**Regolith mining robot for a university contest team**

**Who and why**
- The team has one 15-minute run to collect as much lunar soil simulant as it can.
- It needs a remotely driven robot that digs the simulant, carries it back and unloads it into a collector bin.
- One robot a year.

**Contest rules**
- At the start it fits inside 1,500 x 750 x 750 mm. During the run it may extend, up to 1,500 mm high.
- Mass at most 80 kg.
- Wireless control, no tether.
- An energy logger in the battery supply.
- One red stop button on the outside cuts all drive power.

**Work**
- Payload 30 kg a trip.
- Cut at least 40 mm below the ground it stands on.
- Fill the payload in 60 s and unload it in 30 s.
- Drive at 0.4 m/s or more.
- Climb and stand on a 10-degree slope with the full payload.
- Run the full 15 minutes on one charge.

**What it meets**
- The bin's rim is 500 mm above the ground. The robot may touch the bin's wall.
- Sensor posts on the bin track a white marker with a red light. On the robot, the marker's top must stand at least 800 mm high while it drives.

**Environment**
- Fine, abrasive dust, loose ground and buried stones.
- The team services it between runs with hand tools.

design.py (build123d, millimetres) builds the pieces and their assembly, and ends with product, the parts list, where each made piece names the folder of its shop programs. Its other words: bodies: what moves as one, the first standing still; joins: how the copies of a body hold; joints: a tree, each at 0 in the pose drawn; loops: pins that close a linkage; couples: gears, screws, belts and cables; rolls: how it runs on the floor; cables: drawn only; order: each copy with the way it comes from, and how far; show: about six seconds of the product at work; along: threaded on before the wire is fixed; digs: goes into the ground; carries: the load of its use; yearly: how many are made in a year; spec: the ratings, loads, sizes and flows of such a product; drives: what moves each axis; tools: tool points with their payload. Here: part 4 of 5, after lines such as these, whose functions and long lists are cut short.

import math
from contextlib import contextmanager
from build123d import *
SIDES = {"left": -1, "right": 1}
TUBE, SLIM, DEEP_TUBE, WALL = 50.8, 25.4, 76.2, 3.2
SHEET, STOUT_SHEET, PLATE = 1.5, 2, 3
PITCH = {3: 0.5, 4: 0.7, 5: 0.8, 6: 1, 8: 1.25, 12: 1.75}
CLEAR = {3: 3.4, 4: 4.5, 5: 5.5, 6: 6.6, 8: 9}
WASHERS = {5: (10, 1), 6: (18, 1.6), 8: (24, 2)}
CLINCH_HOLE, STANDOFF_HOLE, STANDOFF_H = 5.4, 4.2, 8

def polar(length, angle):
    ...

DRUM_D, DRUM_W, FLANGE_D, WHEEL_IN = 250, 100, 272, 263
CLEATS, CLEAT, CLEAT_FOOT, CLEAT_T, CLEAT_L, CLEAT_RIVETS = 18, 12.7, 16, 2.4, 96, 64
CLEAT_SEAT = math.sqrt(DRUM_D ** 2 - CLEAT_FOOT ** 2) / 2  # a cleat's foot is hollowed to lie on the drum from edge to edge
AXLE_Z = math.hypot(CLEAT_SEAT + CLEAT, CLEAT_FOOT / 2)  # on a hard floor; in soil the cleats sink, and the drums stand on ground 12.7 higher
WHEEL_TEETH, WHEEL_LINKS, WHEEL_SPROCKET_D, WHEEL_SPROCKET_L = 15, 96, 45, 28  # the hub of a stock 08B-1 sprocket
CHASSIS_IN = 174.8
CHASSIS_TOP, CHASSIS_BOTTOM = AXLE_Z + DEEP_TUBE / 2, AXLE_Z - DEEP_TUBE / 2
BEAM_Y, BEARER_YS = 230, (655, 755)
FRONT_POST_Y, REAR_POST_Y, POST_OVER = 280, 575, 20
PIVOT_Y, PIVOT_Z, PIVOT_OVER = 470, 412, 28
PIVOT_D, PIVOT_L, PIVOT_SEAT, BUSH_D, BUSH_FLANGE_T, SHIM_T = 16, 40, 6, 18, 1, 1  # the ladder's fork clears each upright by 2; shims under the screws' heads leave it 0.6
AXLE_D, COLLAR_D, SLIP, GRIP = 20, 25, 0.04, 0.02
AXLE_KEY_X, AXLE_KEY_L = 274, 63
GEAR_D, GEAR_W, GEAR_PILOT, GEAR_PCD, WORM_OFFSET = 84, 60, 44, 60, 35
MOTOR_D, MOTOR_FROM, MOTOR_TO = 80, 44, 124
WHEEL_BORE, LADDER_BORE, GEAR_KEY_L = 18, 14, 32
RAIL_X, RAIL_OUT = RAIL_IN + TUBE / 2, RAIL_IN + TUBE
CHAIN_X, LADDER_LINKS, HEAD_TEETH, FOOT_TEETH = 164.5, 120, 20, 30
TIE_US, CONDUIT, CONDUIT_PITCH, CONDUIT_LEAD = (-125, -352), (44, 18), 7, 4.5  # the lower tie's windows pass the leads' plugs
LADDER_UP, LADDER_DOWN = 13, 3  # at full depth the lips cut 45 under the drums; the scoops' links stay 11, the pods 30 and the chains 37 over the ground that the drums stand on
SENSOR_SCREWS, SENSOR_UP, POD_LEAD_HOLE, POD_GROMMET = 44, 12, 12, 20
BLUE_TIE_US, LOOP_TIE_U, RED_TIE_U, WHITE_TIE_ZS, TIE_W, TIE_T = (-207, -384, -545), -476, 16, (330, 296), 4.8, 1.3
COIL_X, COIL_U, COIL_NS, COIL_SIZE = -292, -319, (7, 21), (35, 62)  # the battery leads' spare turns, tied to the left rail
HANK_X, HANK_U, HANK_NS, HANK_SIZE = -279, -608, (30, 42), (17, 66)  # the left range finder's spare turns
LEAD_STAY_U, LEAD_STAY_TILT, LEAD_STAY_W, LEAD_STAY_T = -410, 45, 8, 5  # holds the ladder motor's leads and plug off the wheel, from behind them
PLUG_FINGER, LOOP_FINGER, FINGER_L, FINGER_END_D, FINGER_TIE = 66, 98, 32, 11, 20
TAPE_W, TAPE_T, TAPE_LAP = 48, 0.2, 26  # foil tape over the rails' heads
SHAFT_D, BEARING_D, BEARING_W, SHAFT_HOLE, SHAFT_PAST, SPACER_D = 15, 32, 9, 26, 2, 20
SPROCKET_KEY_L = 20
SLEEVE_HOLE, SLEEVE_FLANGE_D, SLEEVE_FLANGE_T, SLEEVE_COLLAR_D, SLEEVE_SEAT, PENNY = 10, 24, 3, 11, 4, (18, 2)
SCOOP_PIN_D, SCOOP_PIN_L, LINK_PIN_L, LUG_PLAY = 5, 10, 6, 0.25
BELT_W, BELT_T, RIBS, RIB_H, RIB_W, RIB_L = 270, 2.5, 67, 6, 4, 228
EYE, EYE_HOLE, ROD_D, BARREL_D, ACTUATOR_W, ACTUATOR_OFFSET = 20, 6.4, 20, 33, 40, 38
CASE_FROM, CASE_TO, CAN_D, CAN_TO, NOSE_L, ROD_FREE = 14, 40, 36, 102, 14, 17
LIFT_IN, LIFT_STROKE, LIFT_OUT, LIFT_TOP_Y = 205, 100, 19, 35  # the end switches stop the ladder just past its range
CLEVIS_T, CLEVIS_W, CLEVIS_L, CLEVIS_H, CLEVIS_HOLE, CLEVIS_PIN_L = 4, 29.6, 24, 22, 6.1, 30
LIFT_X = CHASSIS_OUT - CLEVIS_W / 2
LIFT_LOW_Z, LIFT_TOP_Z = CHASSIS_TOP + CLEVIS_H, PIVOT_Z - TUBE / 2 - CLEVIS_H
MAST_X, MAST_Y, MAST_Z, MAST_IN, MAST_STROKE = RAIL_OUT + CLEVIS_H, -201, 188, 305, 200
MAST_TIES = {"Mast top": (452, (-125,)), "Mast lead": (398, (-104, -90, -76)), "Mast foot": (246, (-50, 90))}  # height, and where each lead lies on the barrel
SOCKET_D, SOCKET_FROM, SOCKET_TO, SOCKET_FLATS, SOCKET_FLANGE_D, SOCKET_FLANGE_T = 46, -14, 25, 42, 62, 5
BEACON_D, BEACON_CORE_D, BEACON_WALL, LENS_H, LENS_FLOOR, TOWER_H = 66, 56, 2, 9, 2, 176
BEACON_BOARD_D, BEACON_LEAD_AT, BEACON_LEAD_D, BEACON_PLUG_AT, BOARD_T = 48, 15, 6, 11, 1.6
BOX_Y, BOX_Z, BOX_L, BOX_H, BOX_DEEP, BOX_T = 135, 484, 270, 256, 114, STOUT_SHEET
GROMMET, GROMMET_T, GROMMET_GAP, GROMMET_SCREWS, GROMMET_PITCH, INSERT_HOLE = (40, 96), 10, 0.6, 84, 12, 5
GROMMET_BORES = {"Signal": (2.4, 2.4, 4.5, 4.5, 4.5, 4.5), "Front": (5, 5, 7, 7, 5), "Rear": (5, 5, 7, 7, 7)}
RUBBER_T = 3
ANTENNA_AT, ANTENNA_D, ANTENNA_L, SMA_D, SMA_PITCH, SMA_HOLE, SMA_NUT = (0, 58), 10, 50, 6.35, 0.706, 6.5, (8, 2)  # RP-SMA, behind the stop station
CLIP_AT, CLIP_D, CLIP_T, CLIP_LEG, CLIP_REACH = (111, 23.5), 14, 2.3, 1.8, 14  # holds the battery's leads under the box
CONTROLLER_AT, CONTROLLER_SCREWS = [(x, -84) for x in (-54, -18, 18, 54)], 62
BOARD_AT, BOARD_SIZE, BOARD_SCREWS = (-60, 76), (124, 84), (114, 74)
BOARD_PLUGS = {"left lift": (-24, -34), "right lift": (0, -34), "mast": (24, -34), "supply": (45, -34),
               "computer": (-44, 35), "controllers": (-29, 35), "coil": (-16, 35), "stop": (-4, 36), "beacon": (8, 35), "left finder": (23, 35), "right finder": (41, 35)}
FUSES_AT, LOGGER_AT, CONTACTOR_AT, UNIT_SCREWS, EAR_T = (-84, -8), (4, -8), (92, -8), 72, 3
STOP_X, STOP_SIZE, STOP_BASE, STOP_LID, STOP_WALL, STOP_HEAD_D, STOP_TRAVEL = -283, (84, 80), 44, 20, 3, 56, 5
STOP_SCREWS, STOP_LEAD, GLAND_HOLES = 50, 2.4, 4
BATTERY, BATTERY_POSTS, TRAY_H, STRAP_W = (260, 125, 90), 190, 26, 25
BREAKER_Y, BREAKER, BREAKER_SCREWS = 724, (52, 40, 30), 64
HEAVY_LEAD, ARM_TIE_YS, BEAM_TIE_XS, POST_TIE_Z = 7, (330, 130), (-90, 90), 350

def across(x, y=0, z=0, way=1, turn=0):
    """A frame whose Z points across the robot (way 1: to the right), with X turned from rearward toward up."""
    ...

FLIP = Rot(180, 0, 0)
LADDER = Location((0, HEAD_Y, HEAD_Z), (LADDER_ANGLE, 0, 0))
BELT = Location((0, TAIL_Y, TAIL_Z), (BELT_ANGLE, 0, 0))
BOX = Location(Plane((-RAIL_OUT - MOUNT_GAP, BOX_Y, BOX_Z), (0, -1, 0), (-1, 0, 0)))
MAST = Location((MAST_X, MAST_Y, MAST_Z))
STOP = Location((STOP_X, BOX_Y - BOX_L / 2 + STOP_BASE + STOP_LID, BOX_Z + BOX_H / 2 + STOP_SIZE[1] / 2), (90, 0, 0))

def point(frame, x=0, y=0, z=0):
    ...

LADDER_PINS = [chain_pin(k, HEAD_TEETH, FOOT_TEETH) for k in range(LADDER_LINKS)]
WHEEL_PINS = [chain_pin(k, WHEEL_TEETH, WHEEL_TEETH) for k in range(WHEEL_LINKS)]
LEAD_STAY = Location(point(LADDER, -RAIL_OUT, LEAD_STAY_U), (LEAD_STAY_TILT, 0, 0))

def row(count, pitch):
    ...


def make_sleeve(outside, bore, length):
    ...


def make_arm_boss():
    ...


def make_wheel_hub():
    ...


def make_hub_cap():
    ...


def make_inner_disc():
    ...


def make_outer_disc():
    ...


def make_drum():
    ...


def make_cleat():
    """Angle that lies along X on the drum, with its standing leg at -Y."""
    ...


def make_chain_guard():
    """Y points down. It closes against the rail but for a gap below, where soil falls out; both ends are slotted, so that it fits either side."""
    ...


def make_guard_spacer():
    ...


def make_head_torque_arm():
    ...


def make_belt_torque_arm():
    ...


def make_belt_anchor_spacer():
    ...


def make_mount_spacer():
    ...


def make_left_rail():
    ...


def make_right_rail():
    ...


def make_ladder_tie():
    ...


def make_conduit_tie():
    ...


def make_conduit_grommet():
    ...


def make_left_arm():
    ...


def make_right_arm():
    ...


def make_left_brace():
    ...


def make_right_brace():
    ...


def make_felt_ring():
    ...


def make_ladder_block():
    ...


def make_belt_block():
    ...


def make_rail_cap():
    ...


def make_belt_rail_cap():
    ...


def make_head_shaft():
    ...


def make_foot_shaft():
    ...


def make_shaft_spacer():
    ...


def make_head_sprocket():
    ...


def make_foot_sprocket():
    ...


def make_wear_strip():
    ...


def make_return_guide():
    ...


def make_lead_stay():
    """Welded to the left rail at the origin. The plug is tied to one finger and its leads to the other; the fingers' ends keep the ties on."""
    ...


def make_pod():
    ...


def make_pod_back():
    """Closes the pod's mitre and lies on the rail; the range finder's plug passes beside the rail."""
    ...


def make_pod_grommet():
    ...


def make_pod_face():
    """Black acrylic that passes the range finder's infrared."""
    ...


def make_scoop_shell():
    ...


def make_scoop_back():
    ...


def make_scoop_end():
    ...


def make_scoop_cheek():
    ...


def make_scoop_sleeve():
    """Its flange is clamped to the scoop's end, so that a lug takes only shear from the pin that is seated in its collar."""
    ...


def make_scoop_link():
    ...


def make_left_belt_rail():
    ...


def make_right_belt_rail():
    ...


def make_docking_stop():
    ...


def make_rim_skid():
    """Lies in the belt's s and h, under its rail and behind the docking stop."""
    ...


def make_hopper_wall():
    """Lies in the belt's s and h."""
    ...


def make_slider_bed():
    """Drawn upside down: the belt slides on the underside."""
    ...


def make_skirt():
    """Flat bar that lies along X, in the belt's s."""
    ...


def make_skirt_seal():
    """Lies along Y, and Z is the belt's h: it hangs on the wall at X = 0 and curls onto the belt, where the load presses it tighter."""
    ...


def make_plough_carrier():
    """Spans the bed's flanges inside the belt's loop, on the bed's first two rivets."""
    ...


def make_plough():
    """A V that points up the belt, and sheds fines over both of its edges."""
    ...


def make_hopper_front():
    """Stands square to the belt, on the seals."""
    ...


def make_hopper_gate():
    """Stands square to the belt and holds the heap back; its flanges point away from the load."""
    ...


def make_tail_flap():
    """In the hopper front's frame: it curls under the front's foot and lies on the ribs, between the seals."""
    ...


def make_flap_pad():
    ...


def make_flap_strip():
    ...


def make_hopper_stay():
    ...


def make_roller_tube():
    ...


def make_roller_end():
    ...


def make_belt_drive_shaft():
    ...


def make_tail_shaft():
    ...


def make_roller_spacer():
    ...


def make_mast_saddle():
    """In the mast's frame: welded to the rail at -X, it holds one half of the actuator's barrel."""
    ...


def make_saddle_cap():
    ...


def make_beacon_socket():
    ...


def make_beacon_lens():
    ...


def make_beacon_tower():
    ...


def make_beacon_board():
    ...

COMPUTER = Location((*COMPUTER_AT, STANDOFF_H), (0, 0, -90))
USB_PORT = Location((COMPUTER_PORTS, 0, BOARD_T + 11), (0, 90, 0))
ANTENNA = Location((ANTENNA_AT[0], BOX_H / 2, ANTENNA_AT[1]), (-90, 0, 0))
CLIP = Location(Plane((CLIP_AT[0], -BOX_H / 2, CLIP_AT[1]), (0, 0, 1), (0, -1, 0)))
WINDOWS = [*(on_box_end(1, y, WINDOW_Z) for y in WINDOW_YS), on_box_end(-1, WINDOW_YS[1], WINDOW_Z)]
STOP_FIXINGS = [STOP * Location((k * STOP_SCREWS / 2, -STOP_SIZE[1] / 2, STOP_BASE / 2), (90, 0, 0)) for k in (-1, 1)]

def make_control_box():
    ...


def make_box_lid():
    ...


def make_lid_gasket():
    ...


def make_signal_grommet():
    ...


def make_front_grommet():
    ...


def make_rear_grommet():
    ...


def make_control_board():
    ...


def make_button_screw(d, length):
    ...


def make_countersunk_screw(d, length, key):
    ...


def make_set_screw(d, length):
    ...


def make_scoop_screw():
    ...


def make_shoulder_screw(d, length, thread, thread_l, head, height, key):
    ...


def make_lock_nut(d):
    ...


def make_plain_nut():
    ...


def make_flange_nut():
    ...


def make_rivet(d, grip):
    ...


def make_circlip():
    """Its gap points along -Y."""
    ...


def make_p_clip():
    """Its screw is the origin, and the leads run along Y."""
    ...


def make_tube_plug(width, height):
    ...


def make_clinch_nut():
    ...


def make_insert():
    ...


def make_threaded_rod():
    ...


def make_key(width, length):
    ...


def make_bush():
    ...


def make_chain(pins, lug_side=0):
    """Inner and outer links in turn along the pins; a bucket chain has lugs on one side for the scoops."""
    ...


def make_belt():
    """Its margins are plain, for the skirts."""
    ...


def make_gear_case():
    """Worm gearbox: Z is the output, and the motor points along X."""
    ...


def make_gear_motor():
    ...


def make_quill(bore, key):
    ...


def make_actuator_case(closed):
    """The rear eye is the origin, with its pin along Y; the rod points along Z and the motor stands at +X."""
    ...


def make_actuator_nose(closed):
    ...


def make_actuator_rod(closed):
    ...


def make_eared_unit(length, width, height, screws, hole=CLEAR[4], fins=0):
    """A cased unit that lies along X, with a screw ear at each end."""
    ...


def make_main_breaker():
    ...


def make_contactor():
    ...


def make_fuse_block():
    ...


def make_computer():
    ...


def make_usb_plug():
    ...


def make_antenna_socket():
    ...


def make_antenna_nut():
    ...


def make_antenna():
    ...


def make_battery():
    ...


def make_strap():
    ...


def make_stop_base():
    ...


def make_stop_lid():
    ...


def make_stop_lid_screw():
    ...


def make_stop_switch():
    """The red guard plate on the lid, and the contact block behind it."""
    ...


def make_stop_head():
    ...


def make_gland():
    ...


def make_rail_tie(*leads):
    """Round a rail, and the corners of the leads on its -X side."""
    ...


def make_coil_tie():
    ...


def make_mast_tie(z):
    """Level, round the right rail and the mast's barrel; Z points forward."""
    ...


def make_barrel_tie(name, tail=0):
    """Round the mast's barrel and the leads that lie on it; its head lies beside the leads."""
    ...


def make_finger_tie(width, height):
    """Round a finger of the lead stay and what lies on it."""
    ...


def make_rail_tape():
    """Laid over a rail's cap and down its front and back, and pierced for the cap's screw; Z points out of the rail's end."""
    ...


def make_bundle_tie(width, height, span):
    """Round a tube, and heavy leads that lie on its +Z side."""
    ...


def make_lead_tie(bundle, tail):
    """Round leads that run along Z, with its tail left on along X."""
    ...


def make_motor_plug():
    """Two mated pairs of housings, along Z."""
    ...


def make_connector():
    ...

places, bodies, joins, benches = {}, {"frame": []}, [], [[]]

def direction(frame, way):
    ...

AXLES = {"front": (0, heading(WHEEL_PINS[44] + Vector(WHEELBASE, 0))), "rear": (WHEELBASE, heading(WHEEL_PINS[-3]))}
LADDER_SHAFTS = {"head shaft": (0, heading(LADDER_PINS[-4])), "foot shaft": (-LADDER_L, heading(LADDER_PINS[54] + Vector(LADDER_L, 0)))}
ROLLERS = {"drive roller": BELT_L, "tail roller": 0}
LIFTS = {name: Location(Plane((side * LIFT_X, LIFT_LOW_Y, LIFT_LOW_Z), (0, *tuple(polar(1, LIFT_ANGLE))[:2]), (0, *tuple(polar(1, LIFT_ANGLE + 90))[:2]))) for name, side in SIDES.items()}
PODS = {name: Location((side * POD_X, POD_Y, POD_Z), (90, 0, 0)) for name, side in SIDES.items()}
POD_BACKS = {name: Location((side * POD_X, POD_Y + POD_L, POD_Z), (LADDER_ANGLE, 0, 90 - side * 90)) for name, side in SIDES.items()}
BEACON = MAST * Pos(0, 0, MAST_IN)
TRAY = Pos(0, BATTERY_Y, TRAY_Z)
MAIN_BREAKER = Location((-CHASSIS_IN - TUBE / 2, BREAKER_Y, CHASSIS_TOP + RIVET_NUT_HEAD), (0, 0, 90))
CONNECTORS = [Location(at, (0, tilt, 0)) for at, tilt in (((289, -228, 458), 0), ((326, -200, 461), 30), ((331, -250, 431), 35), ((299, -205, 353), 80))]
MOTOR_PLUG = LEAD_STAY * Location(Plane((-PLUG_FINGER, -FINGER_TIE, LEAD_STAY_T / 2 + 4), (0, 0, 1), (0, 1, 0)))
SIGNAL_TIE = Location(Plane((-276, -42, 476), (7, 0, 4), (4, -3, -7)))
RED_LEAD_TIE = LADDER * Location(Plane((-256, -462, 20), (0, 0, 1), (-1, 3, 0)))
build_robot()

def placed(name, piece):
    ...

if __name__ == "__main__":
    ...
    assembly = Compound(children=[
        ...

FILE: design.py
        *placed("Screw M8x20", make_button_screw(8, 20)),  # Screw M8x20
        *placed("Screw M8x80", make_button_screw(8, 80)),  # Screw M8x80
        *placed("Lock nut M8", make_lock_nut(8)),  # Lock nut M8
        *placed("Wheel chain", make_chain(WHEEL_PINS)),  # Wheel chain
        *placed("Guard spacer", make_guard_spacer()),  # Guard spacer
        *placed("Chain guard", make_chain_guard()),  # Chain guard
        *placed("Screw M6x50", make_button_screw(6, 50)),  # Screw M6x50
        *placed("Main breaker", make_main_breaker()),  # Main breaker
        *placed("Screw M6x25", make_button_screw(6, 25)),  # Screw M6x25
        *placed("Slider bed", make_slider_bed()),  # Slider bed
        *placed("Plough carrier", make_plough_carrier()),  # Plough carrier
        *placed("Plough", make_plough()),  # Plough
        *placed("Plough rivet", make_rivet(4, 2 * SHEET + STOUT_SHEET + WALL)),  # Plough rivet
        *placed("Hopper wall", make_hopper_wall()),  # Hopper wall
        *placed("Left belt rail", make_left_belt_rail()),  # Left belt rail
        *placed("Docking stop", make_docking_stop()),  # Docking stop
        *placed("Rim skid", make_rim_skid()),  # Rim skid
        *placed("Bed rivet", make_rivet(4, SHEET + STOUT_SHEET + WALL)),  # Bed rivet
        *placed("Right belt rail", make_right_belt_rail()),  # Right belt rail
        *placed("Roller tube", make_roller_tube()),  # Roller tube
        *placed("Roller end", make_roller_end()),  # Roller end
        *placed("Belt drive shaft", make_belt_drive_shaft()),  # Belt drive shaft
        *placed("Set screw M6x20", make_set_screw(6, 20)),  # Set screw M6x20
        *placed("Roller spacer", make_roller_spacer()),  # Roller spacer
        *placed("Belt block", make_belt_block()),  # Belt block
        *placed("Bearing 6002 outer ring", make_sleeve(BEARING_D, 20.6, BEARING_W)),  # Bearing 6002 outer ring
        *placed("Bearing 6002 inner ring", make_sleeve(20.4, SHAFT_D, BEARING_W)),  # Bearing 6002 inner ring
        *placed("Felt ring", make_felt_ring()),  # Felt ring
        *placed("Belt rail cap", make_belt_rail_cap()),  # Belt rail cap
        *placed("Screw M6x20", make_button_screw(6, 20)),  # Screw M6x20
        *placed("Tail shaft", make_tail_shaft()),  # Tail shaft
        *placed("Key 5x32", make_key(5, 32)),  # Key 5x32
        *placed("Belt anchor spacer", make_belt_anchor_spacer()),  # Belt anchor spacer
        *placed("Head gear case", make_gear_case()),  # Head gear case
        *placed("Head motor", make_gear_motor()),  # Head motor
        *placed("Head gear quill", make_quill(LADDER_BORE, 5)),  # Head gear quill
        *placed("Belt torque arm", make_belt_torque_arm()),  # Belt torque arm
        *placed("Head torque arm", make_head_torque_arm()),  # Head torque arm
        *placed("Large washer M6", make_sleeve(WASHERS[6][0], 6.4, WASHERS[6][1])),  # Large washer M6
        *placed("Screw M6x16", make_button_screw(6, 16)),  # Screw M6x16
        *placed("Screw M8x60", make_button_screw(8, 60)),  # Screw M8x60
        *placed("Belt", make_belt()),  # Belt
        *placed("Skirt", make_skirt()),  # Skirt
        *placed("Skirt seal", make_skirt_seal()),  # Skirt seal
        *placed("Hopper front", make_hopper_front()),  # Hopper front
        *placed("Tail flap", make_tail_flap()),  # Tail flap
        *placed("Flap pad", make_flap_pad()),  # Flap pad
        *placed("Flap strip", make_flap_strip()),  # Flap strip
        *placed("Screw M4x14", make_button_screw(4, 14)),  # Screw M4x14
        *placed("Lock nut M4", make_lock_nut(4)),  # Lock nut M4
        *placed("Wall rivet", make_rivet(3.2, SHEET + STOUT_SHEET)),  # Wall rivet
        *placed("Hopper gate", make_hopper_gate()),  # Hopper gate
        *placed("Hopper stay", make_hopper_stay()),  # Hopper stay
        *placed("Screw M5x10", make_button_screw(5, 10)),  # Screw M5x10
        *placed("Mount spacer", make_mount_spacer()),  # Mount spacer
        *placed("Left rail", make_left_rail()),  # Left rail
        *placed("Ladder tie", make_ladder_tie()),  # Ladder tie
        *placed("Conduit tie", make_conduit_tie()),  # Conduit tie
        *placed("Right rail", make_right_rail()),  # Right rail
        *placed("Left arm", make_left_arm()),  # Left arm
        *placed("Left brace", make_left_brace()),  # Left brace
        *placed("Arm boss", make_arm_boss()),  # Arm boss
        *placed("Pod back", make_pod_back()),  # Pod back
        *placed("Pod", make_pod()),  # Pod
        *placed("Right arm", make_right_arm()),  # Right arm
        *placed("Right brace", make_right_brace()),  # Right brace
        *placed("Mast saddle", make_mast_saddle()),  # Mast saddle
        *placed("Lead stay", make_lead_stay()),  # Lead stay
        *placed("Pivot bush", make_bush()),  # Pivot bush
        *placed("Conduit grommet", make_conduit_grommet()),  # Conduit grommet
        *placed("Pod grommet", make_pod_grommet()),  # Pod grommet
        *placed("Wear strip", make_wear_strip()),  # Wear strip
        *placed("Return guide", make_return_guide()),  # Return guide
        *placed("Screw M6x40", make_button_screw(6, 40)),  # Screw M6x40
        *placed("Head shaft", make_head_shaft()),  # Head shaft
        *placed("Circlip", make_circlip()),  # Circlip
        *placed("Key 5x20", make_key(5, 20)),  # Key 5x20
        *placed("Head sprocket", make_head_sprocket()),  # Head sprocket
        *placed("Shaft spacer", make_shaft_spacer()),  # Shaft spacer
        *placed("Ladder block", make_ladder_block()),  # Ladder block
        *placed("Rail cap", make_rail_cap()),  # Rail cap
        *placed("Set screw M5x25", make_set_screw(5, 25)),  # Set screw M5x25
        *placed("Lock nut M5", make_lock_nut(5)),  # Lock nut M5
        *placed("Foot shaft", make_foot_shaft()),  # Foot shaft
        *placed("Foot sprocket", make_foot_sprocket()),  # Foot sprocket
        *placed("Left bucket chain", make_chain(LADDER_PINS, 1)),  # Left bucket chain
        *placed("Right bucket chain", make_chain(LADDER_PINS, -1)),  # Right bucket chain
        *placed("Scoop link", make_scoop_link()),  # Scoop link
        *placed("Link pin", make_shoulder_screw(SCOOP_PIN_D, LINK_PIN_L, 4, 8, 9, 4, 2.5)),  # Link pin
        *placed("Flange nut M4", make_flange_nut()),  # Flange nut M4
        *placed("Scoop back", make_scoop_back()),  # Scoop back
        *placed("Scoop end", make_scoop_end()),  # Scoop end
        *placed("Scoop cheek", make_scoop_cheek()),  # Scoop cheek
        *placed("Scoop screw", make_scoop_screw()),  # Scoop screw
        *placed("Scoop sleeve", make_scoop_sleeve()),  # Scoop sleeve
        *placed("Penny washer M5", make_sleeve(PENNY[0], CLEAR[5], PENNY[1])),  # Penny washer M5
        *placed("Scoop shell", make_scoop_shell()),  # Scoop shell
        *placed("Scoop pin", make_shoulder_screw(SCOOP_PIN_D, SCOOP_PIN_L, 4, 8, 9, 4, 2.5)),  # Scoop pin
        *placed("Pod face", make_pod_face()),  # Pod face
        *placed("Range finder", make_eared_unit(35, 19, 21, SENSOR_SCREWS, CLEAR[3])),  # Range finder
        *placed("Screw M3x10", make_button_screw(3, 10)),  # Screw M3x10
        *placed("Pivot screw", make_shoulder_screw(PIVOT_D, PIVOT_L, 12, 18, 24, 10, 8)),  # Pivot screw
        *placed("Pivot shim", make_sleeve(22, PIVOT_D + 0.1, SHIM_T)),  # Pivot shim
        *placed("Lift actuator case", make_actuator_case(LIFT_IN)),  # Lift actuator case
        *placed("Lift actuator nose", make_actuator_nose(LIFT_IN)),  # Lift actuator nose
        *placed("Lift actuator rod", make_actuator_rod(LIFT_IN)),  # Lift actuator rod
        *placed("Clevis screw", make_shoulder_screw(6, CLEVIS_PIN_L, 5, 9.5, 10, 4.5, 3)),  # Clevis screw
        *placed("Blue tie", make_rail_tie((4.5, TUBE / 2 - 2), (4.5, TUBE / 2 - 8.5))),  # Blue tie
        *placed("Red tie", make_rail_tie()),  # Red tie
        *placed("Loop tie", make_rail_tie((4.5, TUBE / 2 - 2), (4.5, TUBE / 2 - 17.5))),  # Loop tie
        *placed("Rail tape", make_rail_tape()),  # Rail tape
        *placed("Coil tie", make_coil_tie()),  # Coil tie
        *placed("Post plug", make_tube_plug(SLIM, SLIM)),  # Post plug
        *placed("Chassis plug", make_tube_plug(TUBE, DEEP_TUBE)),  # Chassis plug
        *placed("Arm plug", make_tube_plug(SLIM, TUBE)),  # Arm plug
        *placed("Arm tie", make_bundle_tie(SLIM, TUBE, 14)),  # Arm tie
        *placed("Beam tie", make_bundle_tie(TUBE, TUBE, 13)),  # Beam tie
        *placed("Post tie", make_bundle_tie(SLIM, SLIM, 5)),  # Post tie
        *placed("Control box", make_control_box()),  # Control box
        *placed("Clinch nut M4", make_clinch_nut()),  # Clinch nut M4
        *placed("Standoff M3x8", make_sleeve(STANDOFF_HOLE, 3, STANDOFF_H)),  # Standoff M3x8
        *placed("Standoff M2.5x8", make_sleeve(STANDOFF_HOLE, 2.5, STANDOFF_H)),  # Standoff M2.5x8
        *placed("Signal grommet", make_signal_grommet()),  # Signal grommet
        *placed("Insert M4x8", make_insert()),  # Insert M4x8
        *placed("Screw M4x40", make_button_screw(4, 40)),  # Screw M4x40
        *placed("Front grommet", make_front_grommet()),  # Front grommet
        *placed("Rear grommet", make_rear_grommet()),  # Rear grommet
        *placed("Antenna socket", make_antenna_socket()),  # Antenna socket
        *placed("Antenna nut", make_antenna_nut()),  # Antenna nut
        *placed("Antenna", make_antenna()),  # Antenna
        *placed("P-clip", make_p_clip()),  # P-clip
        *placed("Screw M5x12", make_button_screw(5, 12)),  # Screw M5x12
        *placed("Stop base", make_stop_base()),  # Stop base
        *placed("Stop lid", make_stop_lid()),  # Stop lid
        *placed("Stop switch", make_stop_switch()),  # Stop switch
        *placed("Stop head", make_stop_head()),  # Stop head
        *placed("Stop lid screw", make_stop_lid_screw()),  # Stop lid screw
        *placed("Screw M4x10", make_button_screw(4, 10)),  # Screw M4x10
        *placed("Gland", make_gland()),  # Gland
        *placed("Motor controller", make_eared_unit(48, 30, 25, CONTROLLER_SCREWS, fins=5)),  # Motor controller
        *placed("Fuse block", make_fuse_block()),  # Fuse block
        *placed("Energy logger", make_eared_unit(60, 42, 24, UNIT_SCREWS)),  # Energy logger
        *placed("Contactor", make_contactor()),  # Contactor
        *placed("Screw M4x8", make_button_screw(4, 8)),  # Screw M4x8
        *placed("Control board", make_control_board()),  # Control board
        *placed("Computer", make_computer()),  # Computer
        *placed("Screw M3x6", make_button_screw(3, 6)),  # Screw M3x6
        *placed("Screw M2.5x6", make_button_screw(2.5, 6)),  # Screw M2.5x6
        *placed("USB plug", make_usb_plug()),  # USB plug
        *placed("Box lid", make_box_lid()),  # Box lid
        *placed("Lid gasket", make_lid_gasket()),  # Lid gasket
        *placed("Mast actuator case", make_actuator_case(MAST_IN)),  # Mast actuator case
        *placed("Mast actuator nose", make_actuator_nose(MAST_IN)),  # Mast actuator nose
        *placed("Mast actuator rod", make_actuator_rod(MAST_IN)),  # Mast actuator rod
        *placed("Saddle cap", make_saddle_cap()),  # Saddle cap
        *placed("Screw M5x35", make_button_screw(5, 35)),  # Screw M5x35
        *placed("Beacon socket", make_beacon_socket()),  # Beacon socket
        *placed("Beacon lens", make_beacon_lens()),  # Beacon lens
        *placed("Beacon board", make_beacon_board()),  # Beacon board
        *placed("Beacon rod", make_threaded_rod()),  # Beacon rod
        *placed("Nut M4", make_plain_nut()),  # Nut M4
        *placed("Beacon tower", make_beacon_tower()),  # Beacon tower
        *placed("Lock nut M6", make_lock_nut(6)),  # Lock nut M6
        *placed("Upper mast tie", make_mast_tie(WHITE_TIE_ZS[0])),  # Upper mast tie
        *placed("Lower mast tie", make_mast_tie(WHITE_TIE_ZS[1])),  # Lower mast tie
        *placed("Signal tie", make_lead_tie(9.7, 40)),  # Signal tie
        *placed("Red lead tie", make_lead_tie(9.2, 12)),  # Red lead tie
        *placed("Hank tie", make_lead_tie(14.1, 6)),  # Hank tie
        *placed("Mast top tie", make_barrel_tie("Mast top")),  # Mast top tie
        *placed("Mast lead tie", make_barrel_tie("Mast lead", 40)),  # Mast lead tie
        *placed("Mast foot tie", make_barrel_tie("Mast foot")),  # Mast foot tie
        *placed("Motor plug", make_motor_plug()),  # Motor plug
        *placed("Plug tie", make_finger_tie(16, 8)),  # Plug tie
        *placed("Motor lead tie", make_finger_tie(10, 5)),  # Motor lead tie
        *placed("Connector", make_connector()),  # Connector
        *placed("Wheel hub", make_wheel_hub()),  # Wheel hub
        *placed("Inner disc", make_inner_disc()),  # Inner disc
        *placed("Drum", make_drum()),  # Drum
        *placed("Outer disc", make_outer_disc()),  # Outer disc
        *placed("Cleat", make_cleat()),  # Cleat
        *placed("Cleat rivet", make_rivet(4, CLEAT_SEAT + CLEAT_T + SHEET - DRUM_D / 2)),  # Cleat rivet
        *placed("Hub cap", make_hub_cap()),  # Hub cap
        *placed("Countersunk screw M8x80", make_countersunk_screw(8, 80, 5)),  # Countersunk screw M8x80
        *placed("Battery", make_battery()),  # Battery
        *placed("Battery strap", make_strap()),  # Battery strap
    ])


def made(material, finish, *names):
    return {name: {"folder": name.lower().replace(" ", "_"), "material": material, "finish": finish} for name in names}


def bought(name, material, finish, grams, **more):
    return {"bought": name, "material": material, "finish": finish, "grams": grams, **more}


def thread(d, start, end, male=False, pitch=None):
    return {"male": male, "d": d, "pitch": pitch or PITCH[d], "from": list(start), "to": list(end)}

def gearmotor_pieces(kind, name, quill):
    holes = [thread(6, (p.X, p.Y, k * GEAR_W / 2), (p.X, p.Y, k * (GEAR_W / 2 - 13))) for p in (polar(GEAR_PCD / 2, 45 + 90 * j) for j in range(4)) for k in (-1, 1)]
    return {f"{kind} gear case": bought(name, "aluminium A380", "grey paint", 1320, threads=holes),
            f"{kind} motor": bought(name, "steel", "#1c2744 paint", 1650),
            f"{kind} gear quill": bought(name, "steel C45", "steel", quill)}


def actuator_pieces(kind, stroke, case, rod):
    name = f"electric linear actuator 24 V, 900 N, 12 mm/s, 2.5 A, stroke {stroke}, with end switches and potentiometer"
    return {f"{kind} actuator case": bought(name, "aluminium and zinc", "#b4b8b0 paint", case),
            f"{kind} actuator nose": bought(name, "pa6", "black plastic", 12),
            f"{kind} actuator rod": bought(name, "stainless steel", "chrome", rod)}


def hinge(name, on, at, **more):
    return {"name": name, "type": "hinge", "on": on, "moves": name, "at": list(at), "axis": [1, 0, 0], **more}


BLUE, TIE_RED = "#2f7fc0 plastic", "#a8382c plastic"
STOP_STATION = "emergency stop station 84 x 80, 56 mm head, latching, 2 NC 10 A"
pieces = {
    **made("aluminium 6061-T6", "aluminium", "Left chassis rail", "Right chassis rail", "Cross beam", "Battery bearer", "Front post", "Upright", "Rear post", "Upright boss", "Clevis",
           "Bearing cartridge", "Axle block", "Chassis cap", "Guard spacer", "Wheel hub", "Hub cap", "Wheel torque arm", "Head torque arm", "Belt torque arm", "Anchor spacer", "Belt anchor spacer", "Mount spacer", "Mast saddle", "Saddle cap",
           "Left belt rail", "Right belt rail", "Docking stop", "Rim skid", "Belt block", "Belt rail cap", "Hopper stay", "Roller tube", "Roller end", "Roller spacer",
           "Left rail", "Right rail", "Ladder tie", "Conduit tie", "Left arm", "Right arm", "Left brace", "Right brace", "Arm boss", "Pod", "Pod back", "Ladder block", "Rail cap", "Shaft spacer", "Lead stay"),
    **made("aluminium 5052-H32", "aluminium", "Battery tray", "Chain guard", "Inner disc", "Outer disc", "Drum", "Slider bed", "Plough carrier", "Hopper wall", "Hopper front", "Flap strip",
           "Scoop shell", "Scoop back", "Control box", "Box lid"),
    **made("aluminium 5052-H32", "#a8383c paint", "Scoop cheek"),
    **made("aluminium 6063-T6", "aluminium", "Cleat", "Skirt"),
    **made("steel C45", "steel", "Front axle", "Rear axle", "Head shaft", "Foot shaft", "Belt drive shaft", "Tail shaft", "Bearing spacer", "Sprocket spacer", "Front bearing spacer", "Front sprocket spacer",
           "Scoop sleeve", "Scoop link", "Head sprocket", "Foot sprocket"),
    **made("acetal (POM)", "black plastic", "Wear strip", "Return guide"),
    **made("plywood", "plywood", "Scoop end"),
    **made("felt", "grey felt", "Felt ring", "Axle felt"),
    **made("acrylic", "black plastic", "Pod face"),
    **made("rubber EPDM", "black rubber", "Conduit grommet", "Pod grommet"),
    **made("rubber NR", "#8f9478 rubber", "Tail flap"),
    **made("rubber NR", "black rubber", "Skirt seal", "Plough"),
    **made("PA12", "black plastic", "Signal grommet", "Front grommet", "Rear grommet"),
    **made("foam", "black foam", "Lid gasket", "Flap pad"),
    **made("aluminium 5052-H32", "aluminium", "Hopper gate"),
    **made("PA12", "white plastic", "Beacon socket", "Beacon tower"),
    **made("resin", "#f0584c plastic", "Beacon lens"),
    **made("FR4", "green", "Control board", "Beacon board"),
    **{name: {"bought": "ISO7380 " + name.split()[-1]} for name in places if name.startswith("Screw M")},
    **{name: {"bought": "ISO10511 " + name.split()[-1]} for name in places if name.startswith("Lock nut M")},
    **{f"Bearing {size} {ring} ring": bought(f"deep groove ball bearing {size}-2RS, {sizes}, greased, with two contact seals", "bearing steel 100Cr6", "steel", grams)
       for size, sizes, weights in ((6002, "15 x 32 x 9", (21, 9)), (6004, "20 x 42 x 12", (48, 21)), (6304, "20 x 52 x 15", (102, 42)), (6904, "20 x 37 x 9", (25, 12)))
       for ring, grams in zip(("outer", "inner"), weights)},
    **{f"Key {w}x{length}": bought(f"feather key ISO 773, round ends, {w} x {w} x {length}", "steel C45", "bright steel", round(0.0075 * w * w * length, 1))
       for w, length in ((6, AXLE_KEY_L), (6, GEAR_KEY_L), (5, GEAR_KEY_L), (5, SPROCKET_KEY_L))},
    **{name: {"bought": "ISO10642 " + name.split()[-1]} for name in places if name.startswith("Countersunk screw")},
    "Washer M5": {"bought": "ISO7089 M5"},
    "Set screw M5x25": {"bought": "ISO4026 M5x25"},
    "Set screw M6x10": {"bought": "ISO4026 M6x10"},
    "Set screw M6x20": {"bought": "ISO4026 M6x20"},
    "Scoop screw": {"bought": "TAPPING 2.9x13"},
    "Nut M4": {"bought": "ISO4032 M4"},
    "Beacon rod": {"bought": "ROD M4x200"},
    "Insert M4x8": {"bought": "INSERT M4x8"},
    "Clinch nut M4": {"bought": "CLINCH M4"},
    "Standoff M3x8": {"bought": "STANDOFF M3x8"},
    "Standoff M2.5x8": {"bought": "STANDOFF M2.5x8"},
    "Penny washer M5": bought("large or penny washer for timber, ISO7094 M5, 18 x 2, zinc steel", "zinc steel", "zinc steel", 3.6),
    "Pivot shim": bought("shim ring DIN 988 16 x 22 x 1", "steel", "steel", 1.4),
    "Circlip": bought("shaft circlip DIN 471 15 x 1, groove 14.3 x 1.1", "spring steel", "blackened steel", 0.72, flexible=True),
    "P-clip": bought("rubber-cushioned steel cable clamp, loop 14, 12 wide, for M5", "zinc steel", "black rubber", 7.8),
    "Large washer M6": bought("large or penny washer ISO7093 M6, 18 x 1.6, zinc steel", "zinc steel", "zinc steel", 2.8),
    "Large washer M8": bought("large or penny washer ISO7093 M8, 24 x 2, zinc steel", "zinc steel", "zinc steel", 6.2),
    "Flange nut M4": bought("serrated flange nut M4, class 8, zinc plated", "steel, class 8", "zinc steel", 1.5, threads=[thread(4, (0, 0, 0), (0, 0, 4.6))]),
    "Rivet nut M6": bought("blind rivet nut M6, flat head, sheet 3-5.5, steel", "zinc steel", "zinc steel", 4.7, threads=[thread(6, (0, 0, -10), (0, 0, -16.5))]),
    **{name: bought(f"ribbed tube insert for {size} tube, wall 3.2", "LDPE", "black plastic", grams) for name, size, grams in (("Chassis plug", "76.2 x 50.8", 15), ("Arm plug", "50.8 x 25.4", 6), ("Post plug", "25.4 x 25.4", 3))},
    "Rivet nut M5": bought("blind rivet nut M5, flat head, sheet 3-5.5, steel", "zinc steel", "zinc steel", 2.2, threads=[thread(5, (0, 0, -9), (0, 0, -14.5))]),
    "Cleat rivet": bought("steel blind rivet 4 x 8, dome, zinc steel, grip 2.5 to 4.5", "zinc steel", "zinc steel", 1.3, set=True),  # one alone takes a stone at the drive's peak with half of its strength
    "Wall rivet": bought("blind rivet ISO 15977 3.2 x 8", "aluminium AlMg3.5", "aluminium", 0.35, set=True),
    **{name: bought("blind rivet ISO 15977 4 x 12", "aluminium AlMg3.5", "aluminium", 0.7, set=True) for name in ("Bed rivet", "Plough rivet")},
    "Pivot bush": bought("flanged plain bush 16 x 18 x 12, flange 24, plastic", "filled pa6 with solid lubricant", "dark grey plastic", 1.2),
    "Pivot screw": bought("shoulder screw 16 x 40, M12, ISO 7379, 12.9", "alloy steel 12.9", "blackened steel", 108, threads=[thread(12, (0, 0, -4), (0, 0, -18), True)]),
    "Clevis screw": bought("shoulder screw 6 x 30, M5, ISO 7379, 12.9", "alloy steel 12.9", "blackened steel", 10.4, threads=[thread(5, (0, 0, 0), (0, 0, -9.5), True)]),
    **{name: bought(f"shoulder screw 5 x {length}, M4, ISO 7379, 12.9", "alloy steel 12.9", "blackened steel", grams, threads=[thread(4, (0, 0, -2), (0, 0, -8), True)])
       for name, length, grams in (("Scoop pin", SCOOP_PIN_L, 4), ("Link pin", LINK_PIN_L, 3.4))},
    "Wheel sprocket": bought(f"sprocket 08B-1, {WHEEL_TEETH} teeth, bore {AXLE_D}, keyway 6", "steel C45", "steel", 341,
                             threads=[thread(6, *[polar(d / 2, angle) + Vector(0, 0, WHEEL_SPROCKET_L / 2) for d in (WHEEL_SPROCKET_D, AXLE_D)]) for angle in (0, 90)]),
    "Wheel chain": bought(f"roller chain ISO 606 08B-1, {WHEEL_LINKS} links", "steel", "grey steel", 845),
    **{f"{name.capitalize()} bucket chain": bought(f"roller chain ISO 606 08B-1, {LADDER_LINKS} links, 12 upright lugs M1 with 5.1 holes, {name} hand", "steel", "#6f665a steel", 1080) for name in SIDES},
    "Belt": bought(f"cleated conveyor belt, PVC, {BELT_W} wide with plain margins, 1980 long inside, laced", "rubber", "#b6b59e rubber", 2000),
    **gearmotor_pieces("Wheel", "worm gear motor 24 V 250 W 13 A, 80:1, 37 rpm, 35 N m, hollow shaft 18, with encoder", 195),
    **gearmotor_pieces("Head", "worm gear motor 24 V 250 W 13 A, 50:1, 60 rpm, 26 N m, hollow shaft 14, with encoder", 255),
    **actuator_pieces("Lift", LIFT_STROKE, 710, 280),
    **actuator_pieces("Mast", MAST_STROKE, 820, 380),
    "Range finder": bought("infrared time-of-flight range finder 5 V 0.5 W, 0.1 to 12 m", "abs", "black plastic", 12),
    "Motor controller": bought("brushed motor controller 24 V 40 A, with current limit, encoder input and serial bus", "aluminium", "black anodised aluminium", 90),
    "Fuse block": bought("blade fuse block, 6 ways with negative bus, 32 V 100 A, with 30 A fuses", "pa6", "black plastic", 140),
    "Energy logger": bought("energy logger 60 V 150 A", "abs", "blue plastic", 80),
    "Contactor": bought("DC contactor 100 A, coil 24 V 0.3 A", "pa6", "black plastic", 190),
    "Computer": bought("single-board computer 5 V 2.5 A, 85 x 56, with wireless LAN and a U.FL antenna socket", "FR4", "green", 50),
    "USB plug": bought("moulded USB-A plug of a 0.3 m lead to mini-B", "pvc", "black plastic", 7),
    "Antenna socket": bought("RP-SMA bulkhead socket with its nut, on a 150 mm lead to U.FL", "brass", "brass", 3, threads=[thread(SMA_D, (0, 0, 0), (0, 0, 10), True, SMA_PITCH)]),
    "Antenna nut": bought("nut 1/4-36 of an RP-SMA bulkhead socket", "brass", "brass", 0.4, threads=[thread(SMA_D, (0, 0, 0), (0, 0, SMA_NUT[1]), pitch=SMA_PITCH)]),
    "Antenna": bought("stub antenna 2.4 and 5 GHz, 2 dBi, RP-SMA", "tpu", "black plastic", 6, threads=[thread(SMA_D, (0, 0, 0), (0, 0, 7), pitch=SMA_PITCH)]),
    "Main breaker": bought("thermal circuit breaker 80 A 42 V, with off button and reset lever, as main switch", "pa6", "black plastic", 110),
    "Battery": bought("LiFePO4 battery pack 24 V 20 Ah, 100 A, with protection board and thermistor", "abs", "dark grey plastic", 4900),
    "Battery strap": bought("webbing strap 25 wide with cam buckle", "webbing", "black fabric", 45, flexible=True),
    "Stop base": bought(STOP_STATION, "abs", "#c4c4c0 plastic", 110, threads=[thread(20, (-STOP_SIZE[0] / 2, 0, STOP_BASE / 2), (STOP_WALL - STOP_SIZE[0] / 2, 0, STOP_BASE / 2), pitch=1.5),
                                                                            *(thread(4, point(STOP.inverse() * at), point(STOP.inverse() * at, 0, 0, -10)) for at in STOP_FIXINGS)]),
    "Stop lid": bought(STOP_STATION, "abs", "#c4c4c0 plastic", 55),
    "Stop lid screw": bought(STOP_STATION, "steel", "blackened steel", 0.8),
    "Stop switch": bought(STOP_STATION, "pa6", "#b8382f plastic", 60),
    "Stop head": bought(STOP_STATION, "pa6", "#c8423a plastic", 22),
    "Gland": bought("nickel-plated cable gland M20 x 1.5, with a sealing insert for two 2.4 mm wires", "brass", "chrome", 35, threads=[thread(20, (0, 0, 0), (0, 0, -7), True, 1.5)]),
    **{f"{name} tie": bought("cable tie 4.8 x 370, nylon, 220 N", "pa66", finish, 2, flexible=True)
       for finish, names in ((BLUE, ("Blue", "Coil", "Loop")), (TIE_RED, ("Red",)), ("white plastic", ("Upper mast", "Lower mast")), ("black plastic", ("Arm", "Beam", "Post"))) for name in names},
    **{f"{name} tie": bought("cable tie 2.5 x 200, nylon, 80 N", "pa66", finish, 0.6, flexible=True)
       for finish, names in ((BLUE, ("Mast top", "Mast lead")), (TIE_RED, ("Red lead", "Plug")), ("white plastic", ("Mast foot", "Hank")), ("black plastic", ("Signal", "Motor lead"))) for name in names},
    "Rail tape": bought(f"self-adhesive aluminium foil tape, {TAPE_W} wide", "aluminium 1050-H14", "chrome", 2, flexible=True),
    "Motor plug": bought("two-pole keyed power connector 45 A, a mated pair", "pc", "#c8423a plastic", 12),
    "Connector": bought("in-line cable coupler RJ45, with its two keyed plugs", "abs", "white plastic", 12),
}


def lead(d, finish, *way):
    """A cable along its way: a body's name, then points on that body, or frames whose Z is the cable's direction there."""
    stops = []
    for stop in way:
        if isinstance(stop, str):
            body = stop
        else:
            stops.append((body, stop.position, Vector(direction(stop, (0, 0, 1)))) if isinstance(stop, Location) else (body, Vector(stop), None))
    legs = [(b[1] - a[1]).normalized() for a, b in zip(stops, stops[1:])]
    return {"d": d, "finish": finish, "through": [[body, [round(v, 1) for v in at], [round(v, 3) for v in (given or before + after).normalized()]]
                                                  for (body, at, given), before, after in zip(stops, legs[:1] + legs, legs + legs[-1:])]}


def toward(at, way):
    return Location(Plane(origin=at, z_dir=way))


def boxed(*points):
    return [point(BOX, *p) for p in points]


def terminal(unit, x, y, z):
    """Where a lead rises from a unit in the control box."""
    return BOX * Pos(unit[0] + x, unit[1] + y, BOX_T + z)


def plug(name):
    return terminal(BOARD_AT, *BOARD_PLUGS[name], STANDOFF_H + BOARD_T - BOX_T)


def window(k, hole):
    """Out of the box through a grommet."""
    ys = row(len([*GROMMET_BORES.values()][k]), GROMMET_PITCH)
    return [BOX * WINDOWS[k] * Pos(0, ys[hole], z) for z in (-BOX_T - GROMMET_T - 1, 1)]


def back(frames):
    """The same way, run backward."""
    return [at * FLIP for at in frames[::-1]]


def laddered(*points):
    return [point(LADDER, *p) for p in points]


def conduit(k):
    """Across the ladder, inside its lower tie."""
    return [LADDER * across(side * (RAIL_OUT + RUBBER_T), TIE_US[1] + row(6, CONDUIT_PITCH)[k]) for side in SIDES.values()]


def coil(x, u, wide, high, ns, start, turns):
    """Spare length that lies in the ladder's plane, wound clockwise as seen from the front."""
    steps = round(6 * turns)
    return [LADDER * toward((x + wide * p.X, u + high * p.Y, ns[0] + (ns[1] - ns[0]) * k / steps), (wide * p.Y, -high * p.X, 0)) for k in range(steps + 1) for p in [polar(1, start - 60 * k)]]


def in_clip(k):
    return BOX * CLIP * Location((-CLIP_REACH + k * HEAVY_LEAD / 2, 0, CLIP_D / 2 + CLIP_T), (90, 0, 0))


def in_coil_tie(x, n):
    return LADDER * Location((-RAIL_OUT - x, COIL_U, n), (90, 0, 0))


def on_rail(u, k=0):
    """Down the left rail under a tie, as the kth lead from its front."""
    return LADDER * Location((-RAIL_OUT - CONDUIT_LEAD / 2, u, TUBE / 2 - 5.25 - k * CONDUIT_LEAD), (90, 0, 0))


def on_barrel(name, k=0):
    """Up the mast's barrel under a tie."""
    z, angles = MAST_TIES[name]
    return Pos(Vector(MAST_X, MAST_Y, z) + polar((BARREL_D + CONDUIT_LEAD) / 2, angles[k]))


def round_stay(x):
    """Down the lead stay's outer finger under its tie, and round in a half turn into the plug on the inner one."""
    top, middle = LEAD_STAY_T / 2 + 2.5, -(LOOP_FINGER + PLUG_FINGER) / 2
    return [*(LEAD_STAY * toward((-LOOP_FINGER - math.copysign(2.5, x), y, top), (0, -1, 0)) for y in (-6, -FINGER_L)),
            LEAD_STAY * toward((middle, -60 - x, top + 1), (1, 0, 0)), MOTOR_PLUG * Pos(0, x, -20.5)]


def into_pod(name):
    """Through the pod's back, to the top of its range finder."""
    side = SIDES[name]
    return [*(POD_BACKS[name] * Pos(TUBE / 2, 0, z) for z in (-PLATE - RUBBER_T, 0)), *(point(PODS[name], side * x, y, -24) for x, y in ((27, 18), (18, 32))), PODS[name] * Location((side * 8, SENSOR_UP + 9.5, -24), (90, 0, 0))]


def motor_cap(name, k):
    return places[name][k] * Location((MOTOR_TO + 8, WORM_OFFSET, 0), (0, -90, 0))


def connector_end(k, end, way):
    return CONNECTORS[k] * Location((end * 23, 0, 0), (0, way * 90, 0))


def under_arm(k):
    """Forward through the ties under the left arm."""
    return [toward((SLIM / 2 - RAIL_OUT - k * HEAVY_LEAD / 2, y, PIVOT_Z - (TUBE + HEAVY_LEAD) / 2), (0, -1, 0)) for y in (430, *ARM_TIE_YS)]


def on_beam(y, d):
    """To the right through the ties on the cross beam."""
    return [across(x, BEAM_Y + y, CHASSIS_BOTTOM + TUBE + d / 2) for x in BEAM_TIE_XS]


def between(start, end, *over):
    """Within the box, from one terminal to another."""
    return ["ladder", start, *boxed(*over), end * FLIP]


RED, BLACK, WHITE = "#8c2f3c plastic", "black rubber", "#e4e2d8 plastic"
POSTS = [TRAY * Pos(k * BATTERY_POSTS / 2, -35, SHEET + BATTERY[2] + 10) for k in (-1, 1)]
BREAKER_ENDS = [MAIN_BREAKER * Pos(k * 18, 0, BREAKER[2]) for k in (1, -1)]
STUDS = [terminal(CONTACTOR_AT, 0, k * 10, 60) for k in (1, -1)]
GLAND = places["Gland"][0]
BEACON_TOP = BEACON * Pos(0, -BEACON_LEAD_AT, SOCKET_TO)

# Rails
#   24 V battery, LiFePO4 20 Ah, 100 A: through the 80 A main breaker, which is also the main switch, and 10 mm2 leads to the energy logger.
#   24 V drives, 52 A rated and 78 A with two motors at their peak: from the logger through the contactor to the fuse block.
#   24 V actuators, 7.5 A: from the logger through the control board's 10 A fuse and its relay.
#   24 V logic, 1.2 A: from the logger through the control board's 3 A fuse; it stays on when the drives are cut.
#   5 V, 3 A: from the board's converter to its microcontroller, the computer, the range finders and the potentiometers.
# Loads
#   Wheel motors and belt motor, 13 A, 26 A at the peak: a 40 A controller and a 30 A fuse each; a 7 mm cable, 2 x 2.5 mm2 with four encoder cores.
#     The belt runs rearward only, and steps on by its encoder while the hopper fills.
#   Ladder motor, the same: the fourth controller; red and black 4 mm2 leads with a plug, and a white encoder lead, through the lower tie.
#   Lift and mast actuators, 2.5 A: a 6 A bridge of 0.2 ohm, limited to 3.1 A, and an analogue input each on the board; a 5 mm cable with five cores.
#   Contactor and relay coils, 0.32 A: in series with both contacts of the stop button and the board's watchdog switch; a twin lead each.
#   Beacon, 40 mA: a switch on the board; a white lead whose loop and couplers pay out as the mast rises.
#   Range finders, 0.1 A: the board's I2C bus; a white lead each. The worms and screws lock themselves, so there are no brakes or fans.
#   Wireless LAN: a coaxial lead from the computer to the antenna on the box.
cables = [
    # battery to logger
    lead(7, RED, "frame", POSTS[0], (-116, 686, 262), (-168, 726, 262), (-197, 741, 234), BREAKER_ENDS[0] * FLIP),
    lead(7, RED, "frame", BREAKER_ENDS[1], (-208, 690, 244), (-213, 600, 276), (-213, 522, 318), (-212, 486, 368), "ladder", *under_arm(-1), (-218, 90, 360), (-236, 56, 347), in_clip(-1), *laddered((-243, -314, -70), (-250, -292, -34), (-257, -291, -4)),
         *coil(COIL_X, COIL_U, *COIL_SIZE, COIL_NS, 0, 2.5), *laddered((-318, -294, 20), (-308, -280, -2)), *back(window(1, 2)),
         *boxed((80, -62, 72), (30, -44, 68), (-8, -24, 56)), terminal(LOGGER_AT, -20, -12, 24) * FLIP),
    lead(7, BLACK, "frame", POSTS[1], (66, 664, 256), (-60, 620, 252), (-180, 606, 252), (-220, 566, 280), (-221, 516, 320), (-220, 484, 366), "ladder", *under_arm(1), (-225, 94, 356), (-243, 58, 346), in_clip(1), *laddered((-251, -320, -66), (-252, -303, -32), (-249, -300, -6)),
         *coil(COIL_X, COIL_U, *[r + HEAVY_LEAD for r in COIL_SIZE], COIL_NS, 0, 2.5), *laddered((-328, -294, 29), (-306, -290, 30), (-298, -300, 8), (-304, -292, -22)), *back(window(1, 3)),
         *boxed((80, -74, 82), (20, -40, 80), (-12, -4, 62)), terminal(LOGGER_AT, -20, 12, 24) * FLIP),
    # within the box
    lead(7, RED, *between(terminal(LOGGER_AT, 20, 12, 24), STUDS[0], (36, 4, 76), (70, 3, 92))),
    lead(7, RED, *between(STUDS[1], terminal(FUSES_AT, 12, -20, 18), (62, -22, 96), (-40, -28, 92))),
    lead(7, BLACK, *between(terminal(LOGGER_AT, 20, -12, 24), terminal(FUSES_AT, 12, 20, 18), (8, -8, 94), (-50, 10, 74))),
    *[lead(4, colour, *between(terminal(FUSES_AT, -22 + 9 * k, y, 18), terminal(at, x, 20, 25), (FUSES_AT[0] - 12 + 9 * k, -38 + x, 44 + 5 * k), (at[0] + x - 10, -54 + x, 44 + 5 * k)))
      for k, at in enumerate(CONTROLLER_AT) for colour, x, y in ((RED, -4, -14), (BLACK, 4, -23))],
    *[lead(3.5, colour, *between(terminal(LOGGER_AT, 4 + k, 16, 24), plug("supply") * Pos(k, 0), (k - 3, 25, 46))) for colour, k in ((RED, -2.5), (BLACK, 2.5))],
    lead(3, BLACK, *between(plug("coil"), terminal(CONTACTOR_AT, -14, 0, 48), (-56, 92, 52), (40, 28, 62), (66, 2, 66))),
    lead(3, BLACK, *between(plug("computer"), BOX * COMPUTER * Pos(-20, 24.5, BOARD_T + 8.5), (-90, 118, 36), (62, 116, 36))),
    lead(4, BLACK, "ladder", BOX * Location((BOARD_AT[0] + BOARD_SIZE[0] / 2, BOARD_AT[1] + 12, STANDOFF_H + 6.5), (0, 90, 0)), *boxed((30, 84, 22), (50, 56, 40), (56, 6, 48), (58, -11, 35)), BOX * COMPUTER * USB_PORT * Pos(0, 0, 28) * FLIP),
    lead(1.8, BLACK, "ladder", BOX * COMPUTER * Pos(-24, -12, BOARD_T + 2.5), *boxed((36, 102, 36), (10, 96, 54)), BOX * ANTENNA * Pos(0, 0, -BOX_T - 8)),
    lead(3, WHITE, *between(plug("controllers"), terminal(CONTROLLER_AT[0], -8, 0, 25), (-100, 96, 44), (-124, 20, 40), (-120, -60, 36), (-80, -84, 42))),
    *[lead(3, WHITE, *between(terminal(a, 8, 0, 25), terminal(b, -8, 0, 25), ((a[0] + b[0]) / 2, a[1], 38))) for a, b in zip(CONTROLLER_AT, CONTROLLER_AT[1:])],
    # out of the rear window, past the ladder's pivot to the chassis
    lead(7, BLACK, "ladder", terminal(CONTROLLER_AT[0], 0, -20, 25), *boxed((-76, -100, 62)), *window(2, 4), (-298, 305, 366), (-284, 304, 320), "frame", (-250, 272, 240), (-222, 258, 186), (-170, 260, 182), (-132, 300, 175), motor_cap("Wheel motor", 0)),
    lead(7, BLACK, "ladder", terminal(CONTROLLER_AT[1], 0, -20, 25), *boxed((-44, -92, 68), (-90, -77, 74)), *window(2, 3), (-306, 318, 374), (-292, 314, 316), "frame", (-260, 264, 238), (-226, 246, 186), (-170, 244, 181),
         *on_beam(3, 7), (124, 270, 170), motor_cap("Wheel motor", 1)),
    lead(7, BLACK, "ladder", terminal(CONTROLLER_AT[2], 0, -20, 25), *boxed((-6, -92, 80), (-80, -66, 74)), *window(2, 2), (-290, 340, 400), (-256, 410, 362), "frame", (-242, 470, 326), (-236, 534, 312), (-208, 566, 322),
         toward((-CHASSIS_IN - SLIM - HEAVY_LEAD / 2, REAR_POST_Y, POST_TIE_Z), (0, 0, 1)), (-210, 606, 430), (-212, 684, 540), point(motor_cap("Head motor", 0), 0, 0, -30), motor_cap("Head motor", 0)),
    lead(5, BLACK, "ladder", plug("left lift"), *boxed((-88, 24, 58), (-96, -20, 70)), *window(2, 0), (-296, 316, 420), (-276, 326, 350), "frame", (-246, 280, 262), (-226, 240, 220), "left lift case", LIFTS["left"] * Pos(ACTUATOR_OFFSET, 0, CASE_FROM)),
    lead(5, BLACK, "ladder", plug("right lift"), *boxed((-68, 26, 76), (-88, -32, 82)), *window(2, 1), (-318, 326, 400), (-302, 322, 318), "frame", (-268, 254, 236), (-230, 236, 183), (-170, 232, 180),
         *on_beam(-3, 5), (168, 236, 182), (204, 238, 200), "right lift case", LIFTS["right"] * Pos(ACTUATOR_OFFSET, 0, CASE_FROM)),
    # out of the lower front window and across the ladder
    *[lead(5, colour, "ladder", terminal(CONTROLLER_AT[3], -x, -20, 25), *boxed((66 - x, -92, 56), (88 - x, y - 14, 62)), *window(1, hole),
           *laddered((-298 - x, -256, -12 + x), (-281 - x, -292, -3), (-302 - x, -348, -5)), *round_stay(x))
      for colour, x, y, hole in ((RED, 4, -40, 0), (BLACK, -4, -52, 1))],
    *[lead(5, colour, "ladder", MOTOR_PLUG * Pos(0, x, 20.5), *laddered((-290 + x, -384 - x / 2, -1), (-266 + x, -354 - x, -2)), *conduit(k), *laddered((250 + x / 2, -342 - x, -14)),
           (268 + x, -24, 430), (276 + x, 80, 480), (276 + x, 118, 504), motor_cap("Head motor", 1) * Pos(0, x)) for colour, x, k in ((RED, 4, 2), (BLACK, -4, 1))],
    lead(5, BLACK, "ladder", plug("mast"), *boxed((-20, 30, 44), (24, -14, 36), (52, -46, 42), (96, -82, 62)), *window(1, 4), *laddered((-294, -316, -38), (-264, -358, -18)), *conduit(5), (246, -106, 334), (245, -118, 292), (248, -162, 274), on_barrel("Mast foot", 1) * FLIP, (247, -175, 222), (242, -178, 172), (244, -218, 166), (264, -242, 192),
         (308, -238, 206), (328, -214, 213), MAST * Location((ACTUATOR_OFFSET + ACTUATOR_W / 2, 0, (CASE_FROM + CASE_TO) / 2), (0, -90, 0))),
    # out of the upper front window
    *[lead(STOP_LEAD, colour, "ladder", plug("stop") * Pos(k, 0), *boxed((-48, 108 + k, 58), (80, 60 + 3 * k, 72)), *window(0, hole), (-316 - k, -16, 552 + k), (-338 - k, -12, 576), (-361 - k, 2, 600), (-366 - k, 26, 630),
           *[GLAND * Pos(k, 0, z) * FLIP for z in (27, -9)], point(STOP, -15, k, 30 + 2 * k)) for colour, k, hole in ((RED, GLAND_HOLES / 2, 0), (BLACK, -GLAND_HOLES / 2, 1))],
    lead(4.5, WHITE, "ladder", terminal(CONTROLLER_AT[3], 8, 0, 25), *boxed((76, -66, 50), (104, -36, 56), (106, -6, 70)), *window(0, 5), (-294, -30, 484), SIGNAL_TIE * Pos(-2.6, 0), (-262, -52, 440), *laddered((-254, -322, -8)), *conduit(0),
         *laddered((248, -326, -8)), (256, -18, 452), (264, 84, 490), (266, 128, 510), motor_cap("Head motor", 1) * Pos(8, 10)),
    lead(4.5, WHITE, "ladder", plug("beacon"), *boxed((-36, 98, 70), (76, 46, 78)), *window(0, 2), (-292, -28, 514), SIGNAL_TIE * Pos(1.3, 2.3), (-248, -58, 444), in_coil_tie(8, 22), *laddered((-238, -400, 18)), on_rail(LOOP_TIE_U, 1), *laddered((-243, -496, 19)),
         RED_LEAD_TIE * Pos(2.3, 0), *laddered((-270, -420, 18), (-258, -378, 3)), *conduit(3),
         (256, -120, 360), (280, -170, 350), (280, -208, 350), (262, -220, 372), on_barrel("Mast lead", 2), (266, -218, 422), (288, -210, 408), connector_end(3, -1, 1)),
    # the beacon's loop swings rearward, 370 long for the 322 that the raised mast takes, and stays 40 off the cleats at full depth
    lead(4.5, WHITE, "ladder", connector_end(3, 1, 1), (316, -192, 312), (338, -152, 314), (357, -84, 332), "beacon", (366, -62, 360), (368, -84, 386), (364, -176, 413), connector_end(1, 1, -1)),
    *[lead(2.8, WHITE, "beacon", connector_end(1, -1, -1) * Pos(k, 0), (288, -228, 484 + 2 * k), (264 + k, -243, 500 + 2 * k), BEACON_TOP * Location((k, -8, -10), (-90, 0, 0)), BEACON_TOP * Pos(k, 0), BEACON_TOP * Pos(k, 0, 14),
           point(BEACON, 11 + k, -2, SOCKET_TO + 28), BEACON * Pos(k, BEACON_PLUG_AT, SOCKET_TO + LENS_FLOOR + BOARD_T) * FLIP) for k in (-1.4, 1.4)],
    lead(4.5, WHITE, "ladder", plug("right finder"), *boxed((-4, 98, 56), (80, 34, 66)), *window(0, 3), (-294, -26, 502), SIGNAL_TIE * Pos(1.3, -2.3), (-246, -50, 442), in_coil_tie(8, 14), *laddered((-236, -400, 11)), on_rail(LOOP_TIE_U, 2), *laddered((-243, -498, 14)),
         RED_LEAD_TIE * Pos(-2.3, 0), *laddered((-258, -424, 13), (-252, -382, 3)), *conduit(4),
         (256, -128, 350), (282, -176, 340), (282, -214, 338), (256, -226, 366), on_barrel("Mast lead", 0), (240, -220, 426), on_barrel("Mast top"), (250, -226, 467), connector_end(0, -1, 1)),
    lead(4.5, WHITE, "ladder", connector_end(0, 1, 1), (326, -232, 462), (316, -252, 466), (302, -252, 456), connector_end(2, -1, 1)),
    lead(4.5, WHITE, "ladder", connector_end(2, 1, 1), (352, -240, 402), (316, -228, 403), (268, -226, 424), on_barrel("Mast lead", 1) * FLIP, (260, -232, 366), (280, -224, 326), (277, -222, 294),
         on_barrel("Mast foot") * FLIP, (252, -228, 224), (237, -232, 190), (236, -234, 150), (240, -252, 116), *into_pod("right")),
    lead(4.5, WHITE, "ladder", plug("left finder"), *boxed((-22, 100, 82), (84, 22, 82)), *window(0, 4), (-290, -22, 498), (-256, -16, 514), *map(on_rail, sorted((*BLUE_TIE_US, LOOP_TIE_U), reverse=True)),
         *coil(HANK_X, HANK_U, *HANK_SIZE, HANK_NS, 0, 2.5), *laddered((-286, -556, 50), (-266, -546, 46), (-252, -580, 16), (-243, -636, 4)), *into_pod("left")),
]

WHEELS = [f"{name} {end} wheel" for name in SIDES for end in AXLES]
product = {
    "name": "Bucket-ladder regolith mining robot",
    "yearly": 1,
    "pieces": pieces,
    "bodies": bodies,
    "joins": joins,
    "joints": [
        *[hinge(f"{name} {end} wheel", "frame", (side * (CHASSIS_IN + TUBE / 2), y, AXLE_Z)) for name, side in SIDES.items() for end, (y, _) in AXLES.items()],
        hinge("ladder", "frame", (0, PIVOT_Y, PIVOT_Z), range=[-LADDER_UP, LADDER_DOWN]),
        *[hinge(f"{name} lift case", "frame", at.position, range=[-15, 15]) for name, at in LIFTS.items()],
        *[{"name": f"{name} lift rod", "type": "slide", "on": f"{name} lift case", "moves": f"{name} lift rod", "at": list(at.position), "axis": direction(at, (0, 0, 1)), "range": [-LIFT_OUT, LIFT_STROKE - LIFT_OUT]} for name, at in LIFTS.items()],
        *[hinge(name, "ladder", point(LADDER, 0, u)) for name, (u, _) in LADDER_SHAFTS.items()],
        *[hinge(name, "frame", point(BELT, 0, s)) for name, s in ROLLERS.items()],
        {"name": "mast", "type": "slide", "on": "ladder", "moves": "beacon", "at": list(BEACON.position), "axis": [0, 0, 1], "range": [0, MAST_STROKE]},
        {"name": "stop button", "type": "slide", "on": "ladder", "moves": "stop button", "at": list(point(STOP, 0, 0, STOP_BASE + STOP_LID)), "axis": [0, 1, 0], "range": [0, STOP_TRAVEL]},
    ],
    "loops": [{"between": [f"{name} lift rod", "ladder"], "at": [side * LIFT_X, LIFT_TOP_Y, LIFT_TOP_Z], "axis": [1, 0, 0]} for name, side in SIDES.items()],
